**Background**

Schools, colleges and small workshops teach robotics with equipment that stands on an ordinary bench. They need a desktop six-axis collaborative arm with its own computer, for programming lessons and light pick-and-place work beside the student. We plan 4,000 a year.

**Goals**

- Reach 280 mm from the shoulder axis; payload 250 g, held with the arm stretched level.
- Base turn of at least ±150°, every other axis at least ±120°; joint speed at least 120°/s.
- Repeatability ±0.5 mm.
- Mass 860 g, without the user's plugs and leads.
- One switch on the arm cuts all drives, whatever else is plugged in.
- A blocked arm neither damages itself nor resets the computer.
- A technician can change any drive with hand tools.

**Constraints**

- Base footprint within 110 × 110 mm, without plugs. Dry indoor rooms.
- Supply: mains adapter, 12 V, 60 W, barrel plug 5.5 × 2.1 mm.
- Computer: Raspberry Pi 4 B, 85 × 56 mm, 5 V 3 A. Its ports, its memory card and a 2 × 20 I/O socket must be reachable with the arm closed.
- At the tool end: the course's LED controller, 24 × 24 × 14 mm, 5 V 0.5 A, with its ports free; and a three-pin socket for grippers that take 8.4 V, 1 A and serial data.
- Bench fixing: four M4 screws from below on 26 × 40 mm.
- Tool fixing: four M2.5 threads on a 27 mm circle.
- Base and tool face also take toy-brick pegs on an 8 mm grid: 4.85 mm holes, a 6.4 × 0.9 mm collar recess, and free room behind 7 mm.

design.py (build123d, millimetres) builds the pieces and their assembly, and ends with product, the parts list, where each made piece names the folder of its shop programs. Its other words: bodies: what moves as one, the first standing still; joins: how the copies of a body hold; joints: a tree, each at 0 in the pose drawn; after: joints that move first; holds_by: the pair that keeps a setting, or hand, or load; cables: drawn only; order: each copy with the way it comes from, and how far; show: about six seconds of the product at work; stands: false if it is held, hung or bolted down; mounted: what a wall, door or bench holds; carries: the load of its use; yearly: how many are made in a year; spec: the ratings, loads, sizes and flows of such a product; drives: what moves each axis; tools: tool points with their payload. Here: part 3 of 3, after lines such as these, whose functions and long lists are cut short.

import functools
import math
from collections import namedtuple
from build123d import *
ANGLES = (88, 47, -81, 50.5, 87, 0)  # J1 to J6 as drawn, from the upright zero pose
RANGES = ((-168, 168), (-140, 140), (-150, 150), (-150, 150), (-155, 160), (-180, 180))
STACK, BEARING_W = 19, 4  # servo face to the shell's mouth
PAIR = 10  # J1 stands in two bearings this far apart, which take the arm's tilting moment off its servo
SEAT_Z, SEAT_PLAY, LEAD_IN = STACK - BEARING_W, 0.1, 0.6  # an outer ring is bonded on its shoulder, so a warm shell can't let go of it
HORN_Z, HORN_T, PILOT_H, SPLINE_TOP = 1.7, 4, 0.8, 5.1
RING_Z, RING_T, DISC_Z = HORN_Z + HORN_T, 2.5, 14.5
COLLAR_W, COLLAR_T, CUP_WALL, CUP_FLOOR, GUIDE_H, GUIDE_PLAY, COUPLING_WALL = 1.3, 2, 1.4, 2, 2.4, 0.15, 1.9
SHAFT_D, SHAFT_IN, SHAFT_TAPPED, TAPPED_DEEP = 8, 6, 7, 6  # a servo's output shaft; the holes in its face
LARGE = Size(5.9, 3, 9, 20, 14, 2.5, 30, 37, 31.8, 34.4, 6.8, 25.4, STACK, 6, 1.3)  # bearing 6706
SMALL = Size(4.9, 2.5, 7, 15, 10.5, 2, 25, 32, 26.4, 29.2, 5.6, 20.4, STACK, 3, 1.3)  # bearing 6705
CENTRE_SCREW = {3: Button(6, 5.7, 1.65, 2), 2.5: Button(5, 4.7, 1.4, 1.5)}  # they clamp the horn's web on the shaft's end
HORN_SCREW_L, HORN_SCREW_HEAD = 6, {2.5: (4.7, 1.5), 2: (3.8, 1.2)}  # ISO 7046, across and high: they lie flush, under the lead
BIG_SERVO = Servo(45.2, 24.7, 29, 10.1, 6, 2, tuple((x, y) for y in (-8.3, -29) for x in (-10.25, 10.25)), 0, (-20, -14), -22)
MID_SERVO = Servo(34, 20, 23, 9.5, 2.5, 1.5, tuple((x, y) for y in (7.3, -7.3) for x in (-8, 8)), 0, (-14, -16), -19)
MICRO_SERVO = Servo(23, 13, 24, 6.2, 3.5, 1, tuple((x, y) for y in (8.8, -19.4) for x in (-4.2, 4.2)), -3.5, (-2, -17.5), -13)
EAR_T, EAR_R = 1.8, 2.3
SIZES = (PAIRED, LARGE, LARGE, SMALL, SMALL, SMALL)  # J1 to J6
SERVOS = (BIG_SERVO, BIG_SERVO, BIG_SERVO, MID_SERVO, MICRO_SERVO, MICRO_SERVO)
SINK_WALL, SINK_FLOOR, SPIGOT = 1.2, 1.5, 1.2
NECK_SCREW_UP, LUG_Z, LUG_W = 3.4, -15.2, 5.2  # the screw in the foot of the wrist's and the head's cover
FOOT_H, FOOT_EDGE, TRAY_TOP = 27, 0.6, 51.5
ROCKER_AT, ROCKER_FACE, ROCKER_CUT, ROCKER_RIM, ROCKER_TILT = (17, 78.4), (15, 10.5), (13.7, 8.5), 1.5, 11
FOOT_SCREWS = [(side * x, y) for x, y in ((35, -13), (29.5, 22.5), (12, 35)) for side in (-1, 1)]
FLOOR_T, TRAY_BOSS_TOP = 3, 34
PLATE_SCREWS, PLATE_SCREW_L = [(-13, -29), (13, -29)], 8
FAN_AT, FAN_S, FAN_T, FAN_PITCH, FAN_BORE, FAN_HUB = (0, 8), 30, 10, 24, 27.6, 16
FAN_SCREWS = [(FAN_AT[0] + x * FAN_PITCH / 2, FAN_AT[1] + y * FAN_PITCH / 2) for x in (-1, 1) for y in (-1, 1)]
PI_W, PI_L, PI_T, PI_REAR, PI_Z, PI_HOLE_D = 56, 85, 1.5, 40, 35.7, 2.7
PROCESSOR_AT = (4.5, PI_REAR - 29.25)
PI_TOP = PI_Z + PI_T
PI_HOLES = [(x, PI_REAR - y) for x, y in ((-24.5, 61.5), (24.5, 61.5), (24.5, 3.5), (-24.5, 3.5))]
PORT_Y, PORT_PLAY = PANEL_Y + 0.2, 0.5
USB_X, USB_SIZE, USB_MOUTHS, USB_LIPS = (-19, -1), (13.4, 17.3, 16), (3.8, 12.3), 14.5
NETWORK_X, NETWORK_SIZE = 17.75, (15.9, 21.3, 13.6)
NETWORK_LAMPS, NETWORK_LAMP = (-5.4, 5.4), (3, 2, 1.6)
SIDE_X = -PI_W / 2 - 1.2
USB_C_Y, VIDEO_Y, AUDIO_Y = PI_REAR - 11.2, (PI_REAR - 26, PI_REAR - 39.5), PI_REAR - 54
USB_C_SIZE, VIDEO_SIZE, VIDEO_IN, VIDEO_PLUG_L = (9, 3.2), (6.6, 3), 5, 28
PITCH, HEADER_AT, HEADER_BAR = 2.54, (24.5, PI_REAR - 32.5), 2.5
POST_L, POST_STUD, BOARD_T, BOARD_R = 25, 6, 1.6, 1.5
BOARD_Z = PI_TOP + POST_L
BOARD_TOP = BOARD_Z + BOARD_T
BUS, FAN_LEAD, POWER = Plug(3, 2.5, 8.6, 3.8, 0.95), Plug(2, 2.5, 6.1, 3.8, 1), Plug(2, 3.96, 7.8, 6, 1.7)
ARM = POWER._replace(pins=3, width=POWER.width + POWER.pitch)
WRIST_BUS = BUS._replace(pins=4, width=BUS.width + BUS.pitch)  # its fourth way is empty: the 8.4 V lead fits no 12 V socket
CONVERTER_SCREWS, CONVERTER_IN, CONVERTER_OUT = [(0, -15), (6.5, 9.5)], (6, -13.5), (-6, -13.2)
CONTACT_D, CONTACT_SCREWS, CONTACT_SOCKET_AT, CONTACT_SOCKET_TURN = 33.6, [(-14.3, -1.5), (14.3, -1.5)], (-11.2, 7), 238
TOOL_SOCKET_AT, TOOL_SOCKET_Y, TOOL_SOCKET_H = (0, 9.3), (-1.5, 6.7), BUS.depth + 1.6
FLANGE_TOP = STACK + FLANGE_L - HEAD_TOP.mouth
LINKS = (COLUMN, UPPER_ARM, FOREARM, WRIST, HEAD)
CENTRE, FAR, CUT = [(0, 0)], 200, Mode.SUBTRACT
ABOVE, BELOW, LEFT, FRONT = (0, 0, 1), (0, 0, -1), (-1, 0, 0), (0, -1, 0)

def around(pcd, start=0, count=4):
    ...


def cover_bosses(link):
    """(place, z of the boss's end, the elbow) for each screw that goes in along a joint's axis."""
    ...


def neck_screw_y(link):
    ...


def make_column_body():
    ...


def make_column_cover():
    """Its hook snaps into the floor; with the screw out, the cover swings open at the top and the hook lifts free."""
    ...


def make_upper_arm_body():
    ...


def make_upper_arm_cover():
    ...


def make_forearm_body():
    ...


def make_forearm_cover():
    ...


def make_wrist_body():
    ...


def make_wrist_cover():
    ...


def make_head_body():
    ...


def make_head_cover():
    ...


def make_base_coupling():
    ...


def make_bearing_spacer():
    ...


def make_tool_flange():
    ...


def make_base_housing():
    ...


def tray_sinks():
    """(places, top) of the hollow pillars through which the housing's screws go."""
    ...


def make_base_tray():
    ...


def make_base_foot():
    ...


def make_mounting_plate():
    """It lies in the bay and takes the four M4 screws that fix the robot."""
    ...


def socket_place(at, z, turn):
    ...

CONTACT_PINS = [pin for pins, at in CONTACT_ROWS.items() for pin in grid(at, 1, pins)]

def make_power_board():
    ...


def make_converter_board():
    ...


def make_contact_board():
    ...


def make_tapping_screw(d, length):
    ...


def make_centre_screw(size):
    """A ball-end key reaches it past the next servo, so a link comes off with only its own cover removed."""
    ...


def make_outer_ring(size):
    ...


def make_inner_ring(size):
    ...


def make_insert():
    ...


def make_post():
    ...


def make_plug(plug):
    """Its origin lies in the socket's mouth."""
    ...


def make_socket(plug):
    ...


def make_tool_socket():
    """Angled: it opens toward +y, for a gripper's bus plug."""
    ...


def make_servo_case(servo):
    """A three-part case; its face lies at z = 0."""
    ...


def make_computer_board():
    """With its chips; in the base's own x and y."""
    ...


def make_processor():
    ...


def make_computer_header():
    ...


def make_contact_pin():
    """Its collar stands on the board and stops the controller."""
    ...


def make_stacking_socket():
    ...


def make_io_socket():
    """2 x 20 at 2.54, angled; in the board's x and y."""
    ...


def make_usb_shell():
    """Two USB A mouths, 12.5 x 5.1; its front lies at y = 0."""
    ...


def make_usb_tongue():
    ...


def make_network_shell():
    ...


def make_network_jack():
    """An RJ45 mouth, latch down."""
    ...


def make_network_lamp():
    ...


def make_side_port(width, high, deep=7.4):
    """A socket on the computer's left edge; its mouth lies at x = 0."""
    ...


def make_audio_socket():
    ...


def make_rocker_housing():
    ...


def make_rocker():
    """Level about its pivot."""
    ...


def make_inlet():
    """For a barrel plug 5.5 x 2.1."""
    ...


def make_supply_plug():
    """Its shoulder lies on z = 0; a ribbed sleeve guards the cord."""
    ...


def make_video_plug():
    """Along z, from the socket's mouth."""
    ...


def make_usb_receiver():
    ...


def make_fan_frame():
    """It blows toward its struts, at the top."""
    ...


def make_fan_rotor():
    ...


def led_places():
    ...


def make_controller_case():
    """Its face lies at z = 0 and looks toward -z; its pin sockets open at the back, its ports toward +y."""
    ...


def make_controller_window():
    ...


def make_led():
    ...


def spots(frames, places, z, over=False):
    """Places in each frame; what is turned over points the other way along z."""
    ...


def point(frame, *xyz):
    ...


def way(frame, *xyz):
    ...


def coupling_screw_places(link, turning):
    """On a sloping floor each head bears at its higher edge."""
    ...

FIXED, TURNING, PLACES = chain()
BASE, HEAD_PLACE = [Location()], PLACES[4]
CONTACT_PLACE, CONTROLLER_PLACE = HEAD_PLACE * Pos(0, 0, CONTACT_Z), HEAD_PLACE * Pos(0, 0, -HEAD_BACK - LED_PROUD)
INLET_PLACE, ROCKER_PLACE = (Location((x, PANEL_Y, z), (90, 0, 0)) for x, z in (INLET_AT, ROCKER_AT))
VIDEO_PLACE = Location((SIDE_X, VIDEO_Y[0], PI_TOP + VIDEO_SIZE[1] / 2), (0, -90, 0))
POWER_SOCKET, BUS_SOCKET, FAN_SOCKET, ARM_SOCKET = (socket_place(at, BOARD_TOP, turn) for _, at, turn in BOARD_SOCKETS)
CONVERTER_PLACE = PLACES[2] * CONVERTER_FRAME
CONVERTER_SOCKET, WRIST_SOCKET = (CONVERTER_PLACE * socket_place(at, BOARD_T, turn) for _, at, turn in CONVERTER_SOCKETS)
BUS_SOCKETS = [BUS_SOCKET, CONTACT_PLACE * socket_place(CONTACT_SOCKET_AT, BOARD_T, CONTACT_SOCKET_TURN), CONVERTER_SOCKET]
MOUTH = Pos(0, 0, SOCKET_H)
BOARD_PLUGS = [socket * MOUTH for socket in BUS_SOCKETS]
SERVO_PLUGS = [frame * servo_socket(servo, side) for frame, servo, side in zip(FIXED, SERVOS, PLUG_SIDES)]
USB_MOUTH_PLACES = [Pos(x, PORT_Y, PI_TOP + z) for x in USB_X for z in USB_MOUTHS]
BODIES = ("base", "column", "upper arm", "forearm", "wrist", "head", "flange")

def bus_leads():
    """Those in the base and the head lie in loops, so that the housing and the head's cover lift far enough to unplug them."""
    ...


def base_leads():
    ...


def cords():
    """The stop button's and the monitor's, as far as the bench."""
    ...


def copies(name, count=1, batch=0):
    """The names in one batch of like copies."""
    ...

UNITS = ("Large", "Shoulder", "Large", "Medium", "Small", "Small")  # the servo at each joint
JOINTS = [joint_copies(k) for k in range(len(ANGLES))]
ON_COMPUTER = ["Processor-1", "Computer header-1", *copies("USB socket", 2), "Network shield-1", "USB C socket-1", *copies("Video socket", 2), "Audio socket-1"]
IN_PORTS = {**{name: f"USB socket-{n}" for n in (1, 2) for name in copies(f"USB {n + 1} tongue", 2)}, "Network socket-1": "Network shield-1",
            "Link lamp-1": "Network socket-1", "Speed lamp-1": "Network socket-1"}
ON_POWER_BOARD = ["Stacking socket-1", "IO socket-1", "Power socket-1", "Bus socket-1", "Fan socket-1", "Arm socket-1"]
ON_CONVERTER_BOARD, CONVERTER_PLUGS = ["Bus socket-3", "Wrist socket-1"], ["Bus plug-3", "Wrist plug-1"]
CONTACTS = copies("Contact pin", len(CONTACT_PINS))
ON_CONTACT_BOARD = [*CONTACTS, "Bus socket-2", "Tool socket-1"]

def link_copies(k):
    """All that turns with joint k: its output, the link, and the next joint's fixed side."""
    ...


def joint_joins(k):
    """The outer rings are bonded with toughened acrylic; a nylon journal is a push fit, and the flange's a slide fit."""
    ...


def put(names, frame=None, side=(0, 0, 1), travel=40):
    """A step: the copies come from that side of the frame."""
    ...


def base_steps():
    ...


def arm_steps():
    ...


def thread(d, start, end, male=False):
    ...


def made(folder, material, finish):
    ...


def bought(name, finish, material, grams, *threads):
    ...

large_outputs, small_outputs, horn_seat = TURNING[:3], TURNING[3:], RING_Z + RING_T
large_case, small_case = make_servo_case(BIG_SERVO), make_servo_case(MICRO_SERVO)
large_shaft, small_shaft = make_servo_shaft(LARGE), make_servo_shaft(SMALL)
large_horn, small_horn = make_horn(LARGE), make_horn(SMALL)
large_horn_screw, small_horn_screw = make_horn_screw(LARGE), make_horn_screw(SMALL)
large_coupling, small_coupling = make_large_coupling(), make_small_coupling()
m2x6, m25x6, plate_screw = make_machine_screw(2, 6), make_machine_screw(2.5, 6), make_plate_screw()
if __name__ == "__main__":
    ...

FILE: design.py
    st2x6, st2x8, st29x16 = make_tapping_screw(2, 6), make_tapping_screw(2, 8), make_tapping_screw(2.9, 16)
    bus_plug, bus_socket, usb_shell, usb_tongue = make_plug(BUS), make_socket(BUS), make_usb_shell(), make_usb_tongue()
    video_socket, insert, post, contact_pin, led = make_side_port(*VIDEO_SIZE), make_insert(), make_post(), make_contact_pin(), make_led()
    large_servo_seats = [place for frame in FIXED[:3] for place in spots([frame], BIG_SERVO.holes[:2], CUP_FLOOR)
                         + spots([frame], BIG_SERVO.holes[2:], SINK_FLOOR)] + spots(FIXED[3:4], MID_SERVO.holes, CUP_FLOOR)
    large_seats, large_journals = (spots(frames[:3], CENTRE, SEAT_Z) + spots(frames[:1], CENTRE, SEAT_Z + PAIR) for frames in (FIXED, TURNING))
    coupling_seats = [place for link, frame in zip(LINKS, TURNING) for place in coupling_screw_places(link, frame)]
    cover_seats = [spots([frame], [at], end - SINK_FLOOR, True)[0] for link, frame in zip(LINKS, PLACES) for at, end, _ in cover_bosses(link)]
    neck_seats = [spots([frame], [(0, neck_screw_y(link))], LUG_Z - SINK_FLOOR, True)[0] for link, frame in zip(LINKS[3:], PLACES[3:])]
    housing_seats = [place for places, top in tray_sinks() for place in spots(BASE, places, top - SINK_FLOOR, True)]

    assembly = Compound(children=[
        Location() * make_base_foot(),  # Base foot-1
        Location() * make_base_tray(),  # Base tray-1
        Location() * make_base_housing(),  # Base housing-1
        Pos(0, 0, FLOOR_T) * make_mounting_plate(),  # Mounting plate-1
        *[place * plate_screw for place in spots(BASE, PLATE_SCREWS, 0, True)],  # Plate screw
        *[place * st2x8 for place in spots(BASE, FOOT_SCREWS, FOOT_H - SINK_FLOOR, True)],  # Foot screw
        *[place * st2x8 for place in housing_seats],  # Housing screw
        Pos(*FAN_AT, FOOT_H - FAN_T) * make_fan_frame(),  # Fan-1
        Pos(*FAN_AT, FOOT_H - FAN_T) * make_fan_rotor(),  # Fan rotor-1
        *[place * st29x16 for place in spots(BASE, FAN_SCREWS, FOOT_H - FAN_T, True)],  # Fan screw
        *[place * insert for place in spots(BASE, PI_HOLES[:3], PI_Z)],  # Insert
        *[place * post for place in spots(BASE, PI_HOLES[:3], PI_TOP)],  # Post
        *[place * m25x6 for place in spots(BASE, PI_HOLES[:3], BOARD_TOP)],  # Board screw
        Pos(0, 0, PI_Z) * make_computer_board(),  # Computer-1
        Pos(*PROCESSOR_AT, PI_TOP) * make_processor(),  # Processor-1
        Pos(*HEADER_AT, PI_TOP) * make_computer_header(),  # Computer header-1
        *[Pos(x, PORT_Y, PI_TOP) * usb_shell for x in USB_X],  # USB socket
        *[place * usb_tongue for place in USB_MOUTH_PLACES[:2]],  # USB 2 tongue
        *[place * usb_tongue for place in USB_MOUTH_PLACES[2:]],  # USB 3 tongue
        Pos(NETWORK_X, PORT_Y, PI_TOP) * make_network_shell(),  # Network shield-1
        Pos(NETWORK_X, PORT_Y, PI_TOP) * make_network_jack(),  # Network socket-1
        Pos(NETWORK_X + NETWORK_LAMPS[0], PORT_Y, PI_TOP) * make_network_lamp(),  # Link lamp-1
        Pos(NETWORK_X + NETWORK_LAMPS[1], PORT_Y, PI_TOP) * make_network_lamp(),  # Speed lamp-1
        Pos(SIDE_X, USB_C_Y, PI_TOP) * make_side_port(*USB_C_SIZE),  # USB C socket-1
        *[Pos(SIDE_X, y, PI_TOP) * video_socket for y in VIDEO_Y],  # Video socket
        Pos(SIDE_X, AUDIO_Y, PI_TOP) * make_audio_socket(),  # Audio socket-1
        Pos(0, 0, BOARD_Z) * make_power_board(),  # Power board-1
        Pos(*HEADER_AT, PI_TOP + HEADER_BAR) * make_stacking_socket(),  # Stacking socket-1
        Pos(0, 0, BOARD_TOP) * make_io_socket(),  # IO socket-1
        POWER_SOCKET * make_socket(POWER),  # Power socket-1
        POWER_SOCKET * MOUTH * make_plug(POWER),  # Power plug-1
        FAN_SOCKET * make_socket(FAN_LEAD),  # Fan socket-1
        FAN_SOCKET * MOUTH * make_plug(FAN_LEAD),  # Fan plug-1
        ARM_SOCKET * make_socket(ARM),  # Arm socket-1
        ARM_SOCKET * MOUTH * make_plug(ARM),  # Arm plug-1
        WRIST_SOCKET * make_socket(WRIST_BUS),  # Wrist socket-1
        WRIST_SOCKET * MOUTH * make_plug(WRIST_BUS),  # Wrist plug-1
        *[place * bus_socket for place in BUS_SOCKETS],  # Bus socket
        *[place * bus_plug for place in BOARD_PLUGS + SERVO_PLUGS],  # Bus plug
        INLET_PLACE * make_inlet(),  # Inlet-1
        ROCKER_PLACE * make_rocker_housing(),  # Switch-1
        ROCKER_PLACE * Pos(0, 0, ROCKER_RIM / 2) * Rot(0, -ROCKER_TILT, 0) * make_rocker(),  # Switch rocker-1
        INLET_PLACE * Pos(0, 0, ROCKER_RIM) * make_supply_plug(),  # Supply plug-1
        VIDEO_PLACE * make_video_plug(),  # Video plug-1
        USB_MOUTH_PLACES[0] * make_usb_receiver(),  # USB receiver-1
        PLACES[0] * make_column_body(),  # Column body-1
        PLACES[0] * make_column_cover(),  # Column cover-1
        PLACES[1] * make_upper_arm_body(),  # Upper arm body-1
        PLACES[1] * make_upper_arm_cover(),  # Upper arm cover-1
        PLACES[2] * make_forearm_body(),  # Forearm body-1
        PLACES[2] * make_forearm_cover(),  # Forearm cover-1
        PLACES[3] * make_wrist_body(),  # Wrist body-1
        PLACES[3] * make_wrist_cover(),  # Wrist cover-1
        HEAD_PLACE * make_head_body(),  # Head body-1
        HEAD_PLACE * make_head_cover(),  # Head cover-1
        *[place * st2x8 for place in cover_seats],  # Cover screw
        *[place * st2x6 for place in neck_seats],  # Neck screw
        *[place * large_case for place in (FIXED[0], FIXED[2])],  # Large servo
        *[place * large_shaft for place in (TURNING[0], TURNING[2])],  # Large servo shaft
        FIXED[1] * large_case,  # Shoulder servo-1
        TURNING[1] * large_shaft,  # Shoulder servo shaft-1
        FIXED[3] * make_servo_case(MID_SERVO),  # Medium servo-1
        TURNING[3] * small_shaft,  # Medium servo shaft-1
        *[place * m2x6 for place in large_servo_seats],  # Large servo screw
        *[place * make_outer_ring(LARGE) for place in large_seats],  # Large bearing outer ring
        *[place * make_inner_ring(LARGE) for place in large_journals],  # Large bearing inner ring
        FIXED[0] * Pos(0, 0, STACK) * make_bearing_spacer(),  # Bearing spacer-1
        *[place * large_horn for place in large_outputs],  # Large horn
        TURNING[0] * make_base_coupling(),  # Base coupling-1
        *[place * large_coupling for place in large_outputs[1:]],  # Large coupling
        *[place * large_horn_screw for place in spots(large_outputs, around(LARGE.horn_pcd), horn_seat)],  # Large horn screw
        *[place * make_centre_screw(LARGE) for place in spots(large_outputs, CENTRE, RING_Z + PILOT_H)],  # Large centre screw
        *[place * small_case for place in FIXED[4:]],  # Small servo
        *[place * small_shaft for place in TURNING[4:]],  # Small servo shaft
        *[place * st2x6 for place in spots(FIXED[4:], MICRO_SERVO.holes, MICRO_SERVO.seat - EAR_T, True)],  # Small servo screw
        *[place * make_outer_ring(SMALL) for place in spots(FIXED[3:], CENTRE, SEAT_Z)],  # Small bearing outer ring
        *[place * make_inner_ring(SMALL) for place in spots(small_outputs, CENTRE, SEAT_Z)],  # Small bearing inner ring
        *[place * small_horn for place in small_outputs],  # Small horn
        *[place * small_coupling for place in small_outputs[:2]],  # Small coupling
        *[place * small_horn_screw for place in spots(small_outputs[:2], around(SMALL.horn_pcd), horn_seat)],  # Small horn screw
        *[place * m2x6 for place in spots(small_outputs[2:], around(SMALL.horn_pcd), horn_seat)],  # Flange screw
        *[place * make_centre_screw(SMALL) for place in spots(small_outputs, CENTRE, RING_Z + PILOT_H)],  # Small centre screw
        *[place * st2x8 for place in coupling_seats],  # Coupling screw

        TURNING[5] * make_tool_flange(),  # Tool flange-1
        CONVERTER_PLACE * make_converter_board(),  # Converter board-1
        *[place * st2x6 for place in spots([CONVERTER_PLACE], CONVERTER_SCREWS, BOARD_T)],  # Converter board screw
        CONTACT_PLACE * make_contact_board(),  # Contact board-1
        CONTACT_PLACE * socket_place(TOOL_SOCKET_AT, BOARD_T, 0) * make_tool_socket(),  # Tool socket-1
        *[place * st2x6 for place in spots([CONTACT_PLACE], CONTACT_SCREWS, BOARD_T)],  # Contact board screw
        *[place * contact_pin for place in spots([CONTACT_PLACE], CONTACT_PINS, 0, True)],  # Contact pin
        CONTROLLER_PLACE * make_controller_case(),  # Wrist controller-1
        CONTROLLER_PLACE * make_controller_window(),  # Controller window-1
        *[place * led for place in spots([CONTROLLER_PLACE], led_places(), 0)],  # LED
    ])

WHITE, GREY = "#f4f4f6 plastic", "#96999b plastic"
# The shoulder's current limit is set to 2.5 A, so that its peak is what its plug and coupling bear.
Unit = namedtuple("Unit", "name material grams rated peak")
CATALOGUE = {
    "Large": Unit("serial bus servo 45 x 25 x 35, 12 V 2.7 A, 2.94 N m, metal gears 345:1, 12-bit encoder", "PA6-GF30", 55, 1, 2.94),
    "Shoulder": Unit("serial bus servo 45 x 25 x 35, coreless, 12 V 4.2 A, 4.9 N m, steel gears 345:1, 12-bit encoder", "aluminium", 74.5, 1.55, 2.94),
    "Medium": Unit("serial bus servo 34 x 20 x 23, coreless, 12 V 1.5 A, 1.4 N m, steel gears 320:1, 12-bit encoder", "aluminium", 36, 0.45, 1.4),
    "Small": Unit("micro serial bus servo 23 x 13 x 24, coreless, 8.4 V 1.2 A, 0.8 N m, steel gears, 12-bit encoder", "aluminium", 24, 0.27, 0.8)}
SHAFT_GRAMS = 3
LARGE_BEARING, SMALL_BEARING = "thin-section ball bearing 6706-2RS 30 x 37 x 4", "thin-section ball bearing 6705-2RS 25 x 32 x 4"
COMPUTER_UNIT, CONTROLLER_UNIT = "single-board computer Raspberry Pi 4 B, 5 V 3 A", "ESP32 controller 24 x 24 x 14 with 5 x 5 LED matrix, 5 V 0.5 A"
SWITCH_UNIT, FAN_UNIT = "snap-in rocker switch 15 x 10.5, 6 A at 12 V DC", "axial fan 30 x 30 x 10, 5 V 0.6 W"
# Shoulder, elbow and wrist pitch run their whole range once the other two are straight.
UNFOLD = {k: {f"J{other + 1}": -ANGLES[other] for other in (1, 2, 3) if other != k} for k in (1, 2, 3)}

product = {
    "name": "Desktop six-axis collaborative arm",
    "yearly": 4000,
    "pieces": {
        **{f"Base {tier}": made(f"base_{tier}", "ABS", GREY) for tier in ("foot", "tray", "housing")},
        **{f"{name.capitalize()} {half}": made(f"{name.replace(' ', '_')}_{half}", "ABS", WHITE) for name in BODIES[1:-1] for half in ("body", "cover")},
        **{f"{grade} coupling": made(f"{grade.lower()}_coupling", "PA6-GF30", "black plastic") for grade in ("Base", "Large", "Small")},
        "Bearing spacer": made("bearing_spacer", "aluminium 6061-T6", "aluminium"),
        "Tool flange": made("tool_flange", "aluminium 6061-T6", "grey anodised aluminium"),
        "Mounting plate": made("mounting_plate", "aluminium 6061-T6", "black paint"),
        "Power board": made("power_board", "FR4", "green plastic"),
        "Converter board": made("converter_board", "FR4", "green plastic"),
        "Contact board": made("contact_board", "FR4", "green plastic"),
        **{f"{name} servo": bought(CATALOGUE[name].name, "black plastic", CATALOGUE[name].material, CATALOGUE[name].grams - SHAFT_GRAMS,
                                   *[thread(2, (*at, 0), (*at, -TAPPED_DEEP)) for at in servo.holes if not servo.seat]) for name, servo in zip(UNITS, SERVOS)},
        **{f"{name} servo shaft": bought(CATALOGUE[name].name, "steel", "steel", SHAFT_GRAMS, thread(size.centre, (0, 0, SPLINE_TOP), (0, 0, SPLINE_TOP - SHAFT_TAPPED)))
           for name, size in zip(UNITS, SIZES)},
        **{f"{grade} horn": bought(f"disc horn {size.horn} for the 25-tooth {size.spline} spline, four M{size.horn_screw} on {size.horn_pcd}", "aluminium",
                                   "aluminium 6061-T6", grams, *[thread(size.horn_screw, (*at, RING_Z), (*at, HORN_Z)) for at in around(size.horn_pcd)])
           for grade, size, grams in (("Large", LARGE, 3), ("Small", SMALL, 1.6))},
        "Large bearing outer ring": bought(LARGE_BEARING, "steel", "bearing steel 100Cr6", 3.8),
        "Large bearing inner ring": bought(LARGE_BEARING, "steel", "bearing steel 100Cr6", 3.3),
        "Small bearing outer ring": bought(SMALL_BEARING, "steel", "bearing steel 100Cr6", 3.2),
        "Small bearing inner ring": bought(SMALL_BEARING, "steel", "bearing steel 100Cr6", 2.7),
        **{f"{name} screw": {"bought": "TAPPING 2x8"} for name in ("Foot", "Housing", "Cover", "Coupling")},
        **{f"{name} screw": {"bought": "TAPPING 2x6"} for name in ("Neck", "Small servo", "Converter board", "Contact board")},
        **{f"{name} screw": {"bought": "ISO7045 M2x6"} for name in ("Large servo", "Flange")},
        "Board screw": {"bought": "ISO7045 M2.5x6"},
        **{f"{grade} horn screw": bought(f"countersunk cross-recess screw ISO 7046 M{size.horn_screw}x{HORN_SCREW_L} with locking patch", "zinc steel",
                                         "bolt steel 23MnB4", grams, thread(size.horn_screw, (0, 0, -HORN_SCREW_HEAD[size.horn_screw][1]), (0, 0, -HORN_SCREW_L), True))
           for grade, size, grams in (("Large", LARGE, 0.25), ("Small", SMALL, 0.15))},
        # The servos', the flange's and the centre screws carry a locking patch too
        **{f"{grade} centre screw": {"bought": f"ISO7380 M{size.centre}x{CENTRE_SCREW[size.centre].length}"} for grade, size in (("Large", LARGE), ("Small", SMALL))},
        "Plate screw": {"bought": f"ISO10642 M3x{PLATE_SCREW_L}"},
        "Fan screw": {"bought": "TAPPING 2.9x16"},
        "Insert": {"bought": "INSERT M2.5x4"},
        "Post": bought("hexagon spacer M2.5 x 25, male and female", "brass", "brass C360", 4.4,
                       thread(2.5, (0, 0, 0), (0, 0, -POST_STUD), True), thread(2.5, (0, 0, POST_L), (0, 0, POST_L - POST_STUD))),
        "Fan": bought(FAN_UNIT, "black plastic", "PBT-GF30", 5.2),
        "Fan rotor": bought(FAN_UNIT, "black plastic", "PBT-GF30", 3.6),
        "Computer": bought(COMPUTER_UNIT, "#1f7a3c plastic", "FR4", 21),
        "Processor": bought(COMPUTER_UNIT, "nickel", "copper", 2),
        "Computer header": bought(COMPUTER_UNIT, "black plastic", "PBT-GF30", 3),
        "USB socket": bought(COMPUTER_UNIT, "nickel", "steel", 4.5),
        "USB 2 tongue": bought(COMPUTER_UNIT, "black plastic", "PBT-GF30", 0.3),
        "USB 3 tongue": bought(COMPUTER_UNIT, "#1e78d2 plastic", "PBT-GF30", 0.3),
        "Network shield": bought(COMPUTER_UNIT, "nickel", "steel", 3),
        "Network socket": bought(COMPUTER_UNIT, "black plastic", "PBT-GF30", 4),
        "Link lamp": bought(COMPUTER_UNIT, "#7f9f6a plastic", "PC", 0.01),
        "Speed lamp": bought(COMPUTER_UNIT, "#b0a64a plastic", "PC", 0.01),
        "USB C socket": bought(COMPUTER_UNIT, "nickel", "steel", 0.6),
        "Video socket": bought(COMPUTER_UNIT, "nickel", "steel", 0.5),
        "Audio socket": bought(COMPUTER_UNIT, "black plastic", "PBT-GF30", 0.8),
        "Stacking socket": bought("tall socket strip 2 x 20, pitch 2.54, 3 A a pin", "black plastic", "PBT-GF30", 8),
        "IO socket": bought("angled socket strip 2 x 20, pitch 2.54", "black plastic", "PBT-GF30", 3.5),
        "Contact pin": bought("gold-plated board pin 0.64 square with collar, 3 A", "brass", "brass C360", 0.08),
        "Power socket": bought("keyed 2-pin board socket, pitch 3.96, 10 A", "white plastic", "PA6", 0.7),
        "Power plug": bought("keyed 2-pin crimp plug, pitch 3.96, 10 A", "white plastic", "PA6", 0.6),
        "Arm socket": bought("keyed 3-pin board socket, pitch 3.96, 10 A", "white plastic", "PA6", 1),
        "Arm plug": bought("keyed 3-pin crimp plug, pitch 3.96, 10 A", "white plastic", "PA6", 0.9),
        "Tool socket": bought("keyed angled 3-pin board socket, pitch 2.5, 3 A", "white plastic", "PA6", 0.4),
        "Bus socket": bought("keyed 3-pin board socket, pitch 2.5, 3 A", "white plastic", "PA6", 0.3),
        "Bus plug": bought("keyed 3-pin crimp plug, pitch 2.5, 3 A", "white plastic", "PA6", 0.3),
        "Wrist socket": bought("keyed 4-pin board socket, pitch 2.5, 3 A", "white plastic", "PA6", 0.4),
        "Wrist plug": bought("keyed 4-pin crimp plug, pitch 2.5, 3 A", "white plastic", "PA6", 0.4),
        "Fan socket": bought("keyed 2-pin board socket, pitch 2.5, 3 A", "white plastic", "PA6", 0.2),
        "Fan plug": bought("keyed 2-pin crimp plug, pitch 2.5, 3 A", "white plastic", "PA6", 0.2),
        "Inlet": bought("snap-in DC inlet 5.5 x 2.1, 12 V 5 A", "black plastic", "PA6", 2.5),
        "Switch": bought(SWITCH_UNIT, "black plastic", "PA6", 1.4),
        "Switch rocker": bought(SWITCH_UNIT, "#d8201c plastic", "PA6", 0.5),
        "Supply plug": bought("barrel plug 5.5 x 2.1 of the stop button's lead, 12 V 5 A", "black plastic", "PVC", 5),
        "Video plug": bought("micro HDMI plug of the monitor's lead", "black plastic", "PVC", 3),
        "USB receiver": bought("USB receiver for keyboard and mouse", "black plastic", "ABS", 2),
        "Wrist controller": bought(CONTROLLER_UNIT, "#8f9498 plastic", "ABS", 6),
        "Controller window": bought(CONTROLLER_UNIT, "#10180f plastic", "PC", 0.6),
        "LED": bought(CONTROLLER_UNIT, "#6fe05a plastic", "PC", 0.01),
    },
    "bodies": {"base": ["Base foot-1"], **{name: link_copies(k) for k, name in enumerate(BODIES[1:])}, "rocker": ["Switch rocker-1"],
               "fan": ["Fan rotor-1"]},
    "joins": [
        *[join for k in range(len(JOINTS)) for join in joint_joins(k)],
        *[[name, "Base tray-1", "press"] for name in copies("Insert", 3)],  # knurled, and melted in with a hot tip
        *[[name, "Computer-1", "solder"] for name in ON_COMPUTER],
        *[[name, shell, "press"] for name, shell in IN_PORTS.items()],  # the shields are folded round them by the computer's maker
        *[[name, "Power board-1", "solder"] for name in ON_POWER_BOARD],
        *[[name, "Converter board-1", "solder"] for name in ON_CONVERTER_BOARD],
        *[[name, "Contact board-1", "solder"] for name in ON_CONTACT_BOARD],
        *[[plug, socket, "press"] for plug, socket in (  # plugs, here and at the servos, are held by contact springs and pull out by hand
            ("Power plug-1", "Power socket-1"), ("Fan plug-1", "Fan socket-1"), ("Arm plug-1", "Arm socket-1"), ("Wrist plug-1", "Wrist socket-1"),
            *zip(copies("Bus plug", len(BUS_SOCKETS)), copies("Bus socket", len(BUS_SOCKETS))),
            ("Stacking socket-1", "Computer header-1"), *[("Wrist controller-1", pin) for pin in CONTACTS],
            ("Supply plug-1", "Inlet-1"), ("Video plug-1", "Video socket-1"), ("USB receiver-1", "USB socket-1"))],
        ["Inlet-1", "Base housing-1", "snap"], ["Switch-1", "Base housing-1", "snap"], ["Column cover-1", "Column body-1", "snap"],
    ],
    # The ranges are the firmware's. With the power off, a hand can turn J1 to J5 on to their hard stops, where the lead is still slack.
    "joints": [
        *[{"name": f"J{k + 1}", "type": "hinge", "on": BODIES[k], "moves": BODIES[k + 1], "at": list(point(frame, 0, 0, SIZES[k].stack)),
           "axis": way(frame, *ABOVE), "range": [end - ANGLES[k] for end in RANGES[k]], "after": UNFOLD.get(k, {})} for k, frame in enumerate(FIXED)],
        {"name": "switch", "type": "hinge", "on": "base", "moves": "rocker", "at": list(point(ROCKER_PLACE, 0, 0, ROCKER_RIM / 2)),
         "axis": way(ROCKER_PLACE, 0, 1, 0), "range": [0, 2 * ROCKER_TILT], "holds_by": ["Switch rocker-1", "Switch-1"]},
        {"name": "fan", "type": "hinge", "on": "base", "moves": "fan", "at": [*FAN_AT, FOOT_H - FAN_T / 2], "axis": list(ABOVE)},
    ],
    # Stretched out level with its full payload, the arm asks 1.4 N m of J2, 0.75 of J3, 0.3 of J4 and 0.12 of J5: each within its rating.
    "drives": [{"joint": f"J{k + 1}", "by": [joint.servo, joint.shaft], "rated": CATALOGUE[unit].rated, "peak": CATALOGUE[unit].peak, "speed": 160}
               for k, (joint, unit) in enumerate(zip(JOINTS, UNITS))],
    "tools": [{"on": "Tool flange-1", "at": list(point(TURNING[5], 0, 0, FLANGE_TOP)), "payload_kg": 0.25}],
    # 12 V, 5 A: mains adapter, stop button on the bench, inlet, rocker (either cuts the drives), 20 AWG wires, power board with a slow 5 A fuse in a holder.
    # 12 V servo bus (ground, 12 V, data): 2.5 A holds the full payload level. Each servo has its own driver, current limit and 12-bit encoder, and the
    #   wrist controller shares 3.5 A among them. Behind that, an electronic breaker opens at 3.8 A and resets itself, so the computer stays fed.
    #   It is off below 9 V, so with the rocker off a supply on the computer's USB-C port can't feed the drives.
    #   J1 (2.7 A at its peak) has a lead and a 3 A plug of its own.
    #   The arm lead (20 AWG, 10 A plug) runs through J1 to J3. Drops are spliced on in the forks, so that each 3 A plug carries one load only:
    #   J2 2.5 A, J3 2.7 A, J4 1.5 A, converter board 2.3 A; 9 A in all.
    # 8.4 V, 3 A: converter board, which limits its own current; the wrist lead (22 AWG, 3 A plugs) starts there in a 4-pin plug and runs through
    #   J4 and J5, with drops to J5 and J6 (1.2 A each), to the contact board. The gripper's socket there has a 1 A resettable fuse.
    # 5 V, 3 A: converter on the power board, for the computer and the I/O row through the stacking socket, and the fan through its lead.
    # 5 V, 0.5 A: converter on the contact board, for the wrist controller, its LEDs and its I/O socket through the contact pins.
    #   A diode before it keeps a supply on the controller's USB-C port from feeding the drives.
    # There are no brakes: the arm sinks against its gears when the power is cut.
    "cables": bus_leads() + base_leads() + cords(),
    # Plugs are listed with the servo or board that they sit in; in the shop each comes on its lead, which is threaded through gate and coupling first
    "order": [*base_steps(), *arm_steps(), put(["Supply plug-1", "USB receiver-1"], BASE[0], FRONT, 20), put("Video plug-1", BASE[0], LEFT, 30)],
    "show": [
        {"light": True, "seconds": 0.3},
        {"move": {"J1": -20, "J3": 10, "J4": -78.5, "J5": -87}, "seconds": 0.9},  # the flange turns to face the bench
        {"move": {"J2": 43, "J3": 5, "J4": -126.5, "J6": 60}, "seconds": 0.7},  # pick
        {"move": {"J2": -25, "J3": 30, "J4": -33.5}, "seconds": 0.8},
        {"move": {"J1": -190, "J6": -130}, "seconds": 1.3},
        {"move": {"J2": 35, "J3": -10, "J4": -133.5}, "seconds": 0.8},  # place
        {"move": {"J1": -120, "J2": -25, "J3": 30, "J4": -33.5}, "seconds": 0.7},
        {"move": {"J1": 0, "J2": 0, "J3": 0, "J4": 0, "J5": 0, "J6": 0}, "seconds": 1},
    ],
    "stands": False,
    "mounted": ["Base foot-1"],
    "carries": [{"on": ["Tool flange-1"], "newtons": 2.5}],
    "spec": {"grams": 860, "volts": 12, "watts": 60, "mates": [["Mounting plate-1", "M4"], ["Tool flange-1", "M2.5"]],
             "loads": [{"joint": f"J{k + 1}", "newton_metres": CATALOGUE[unit].peak} for k, unit in enumerate(UNITS)]},
}
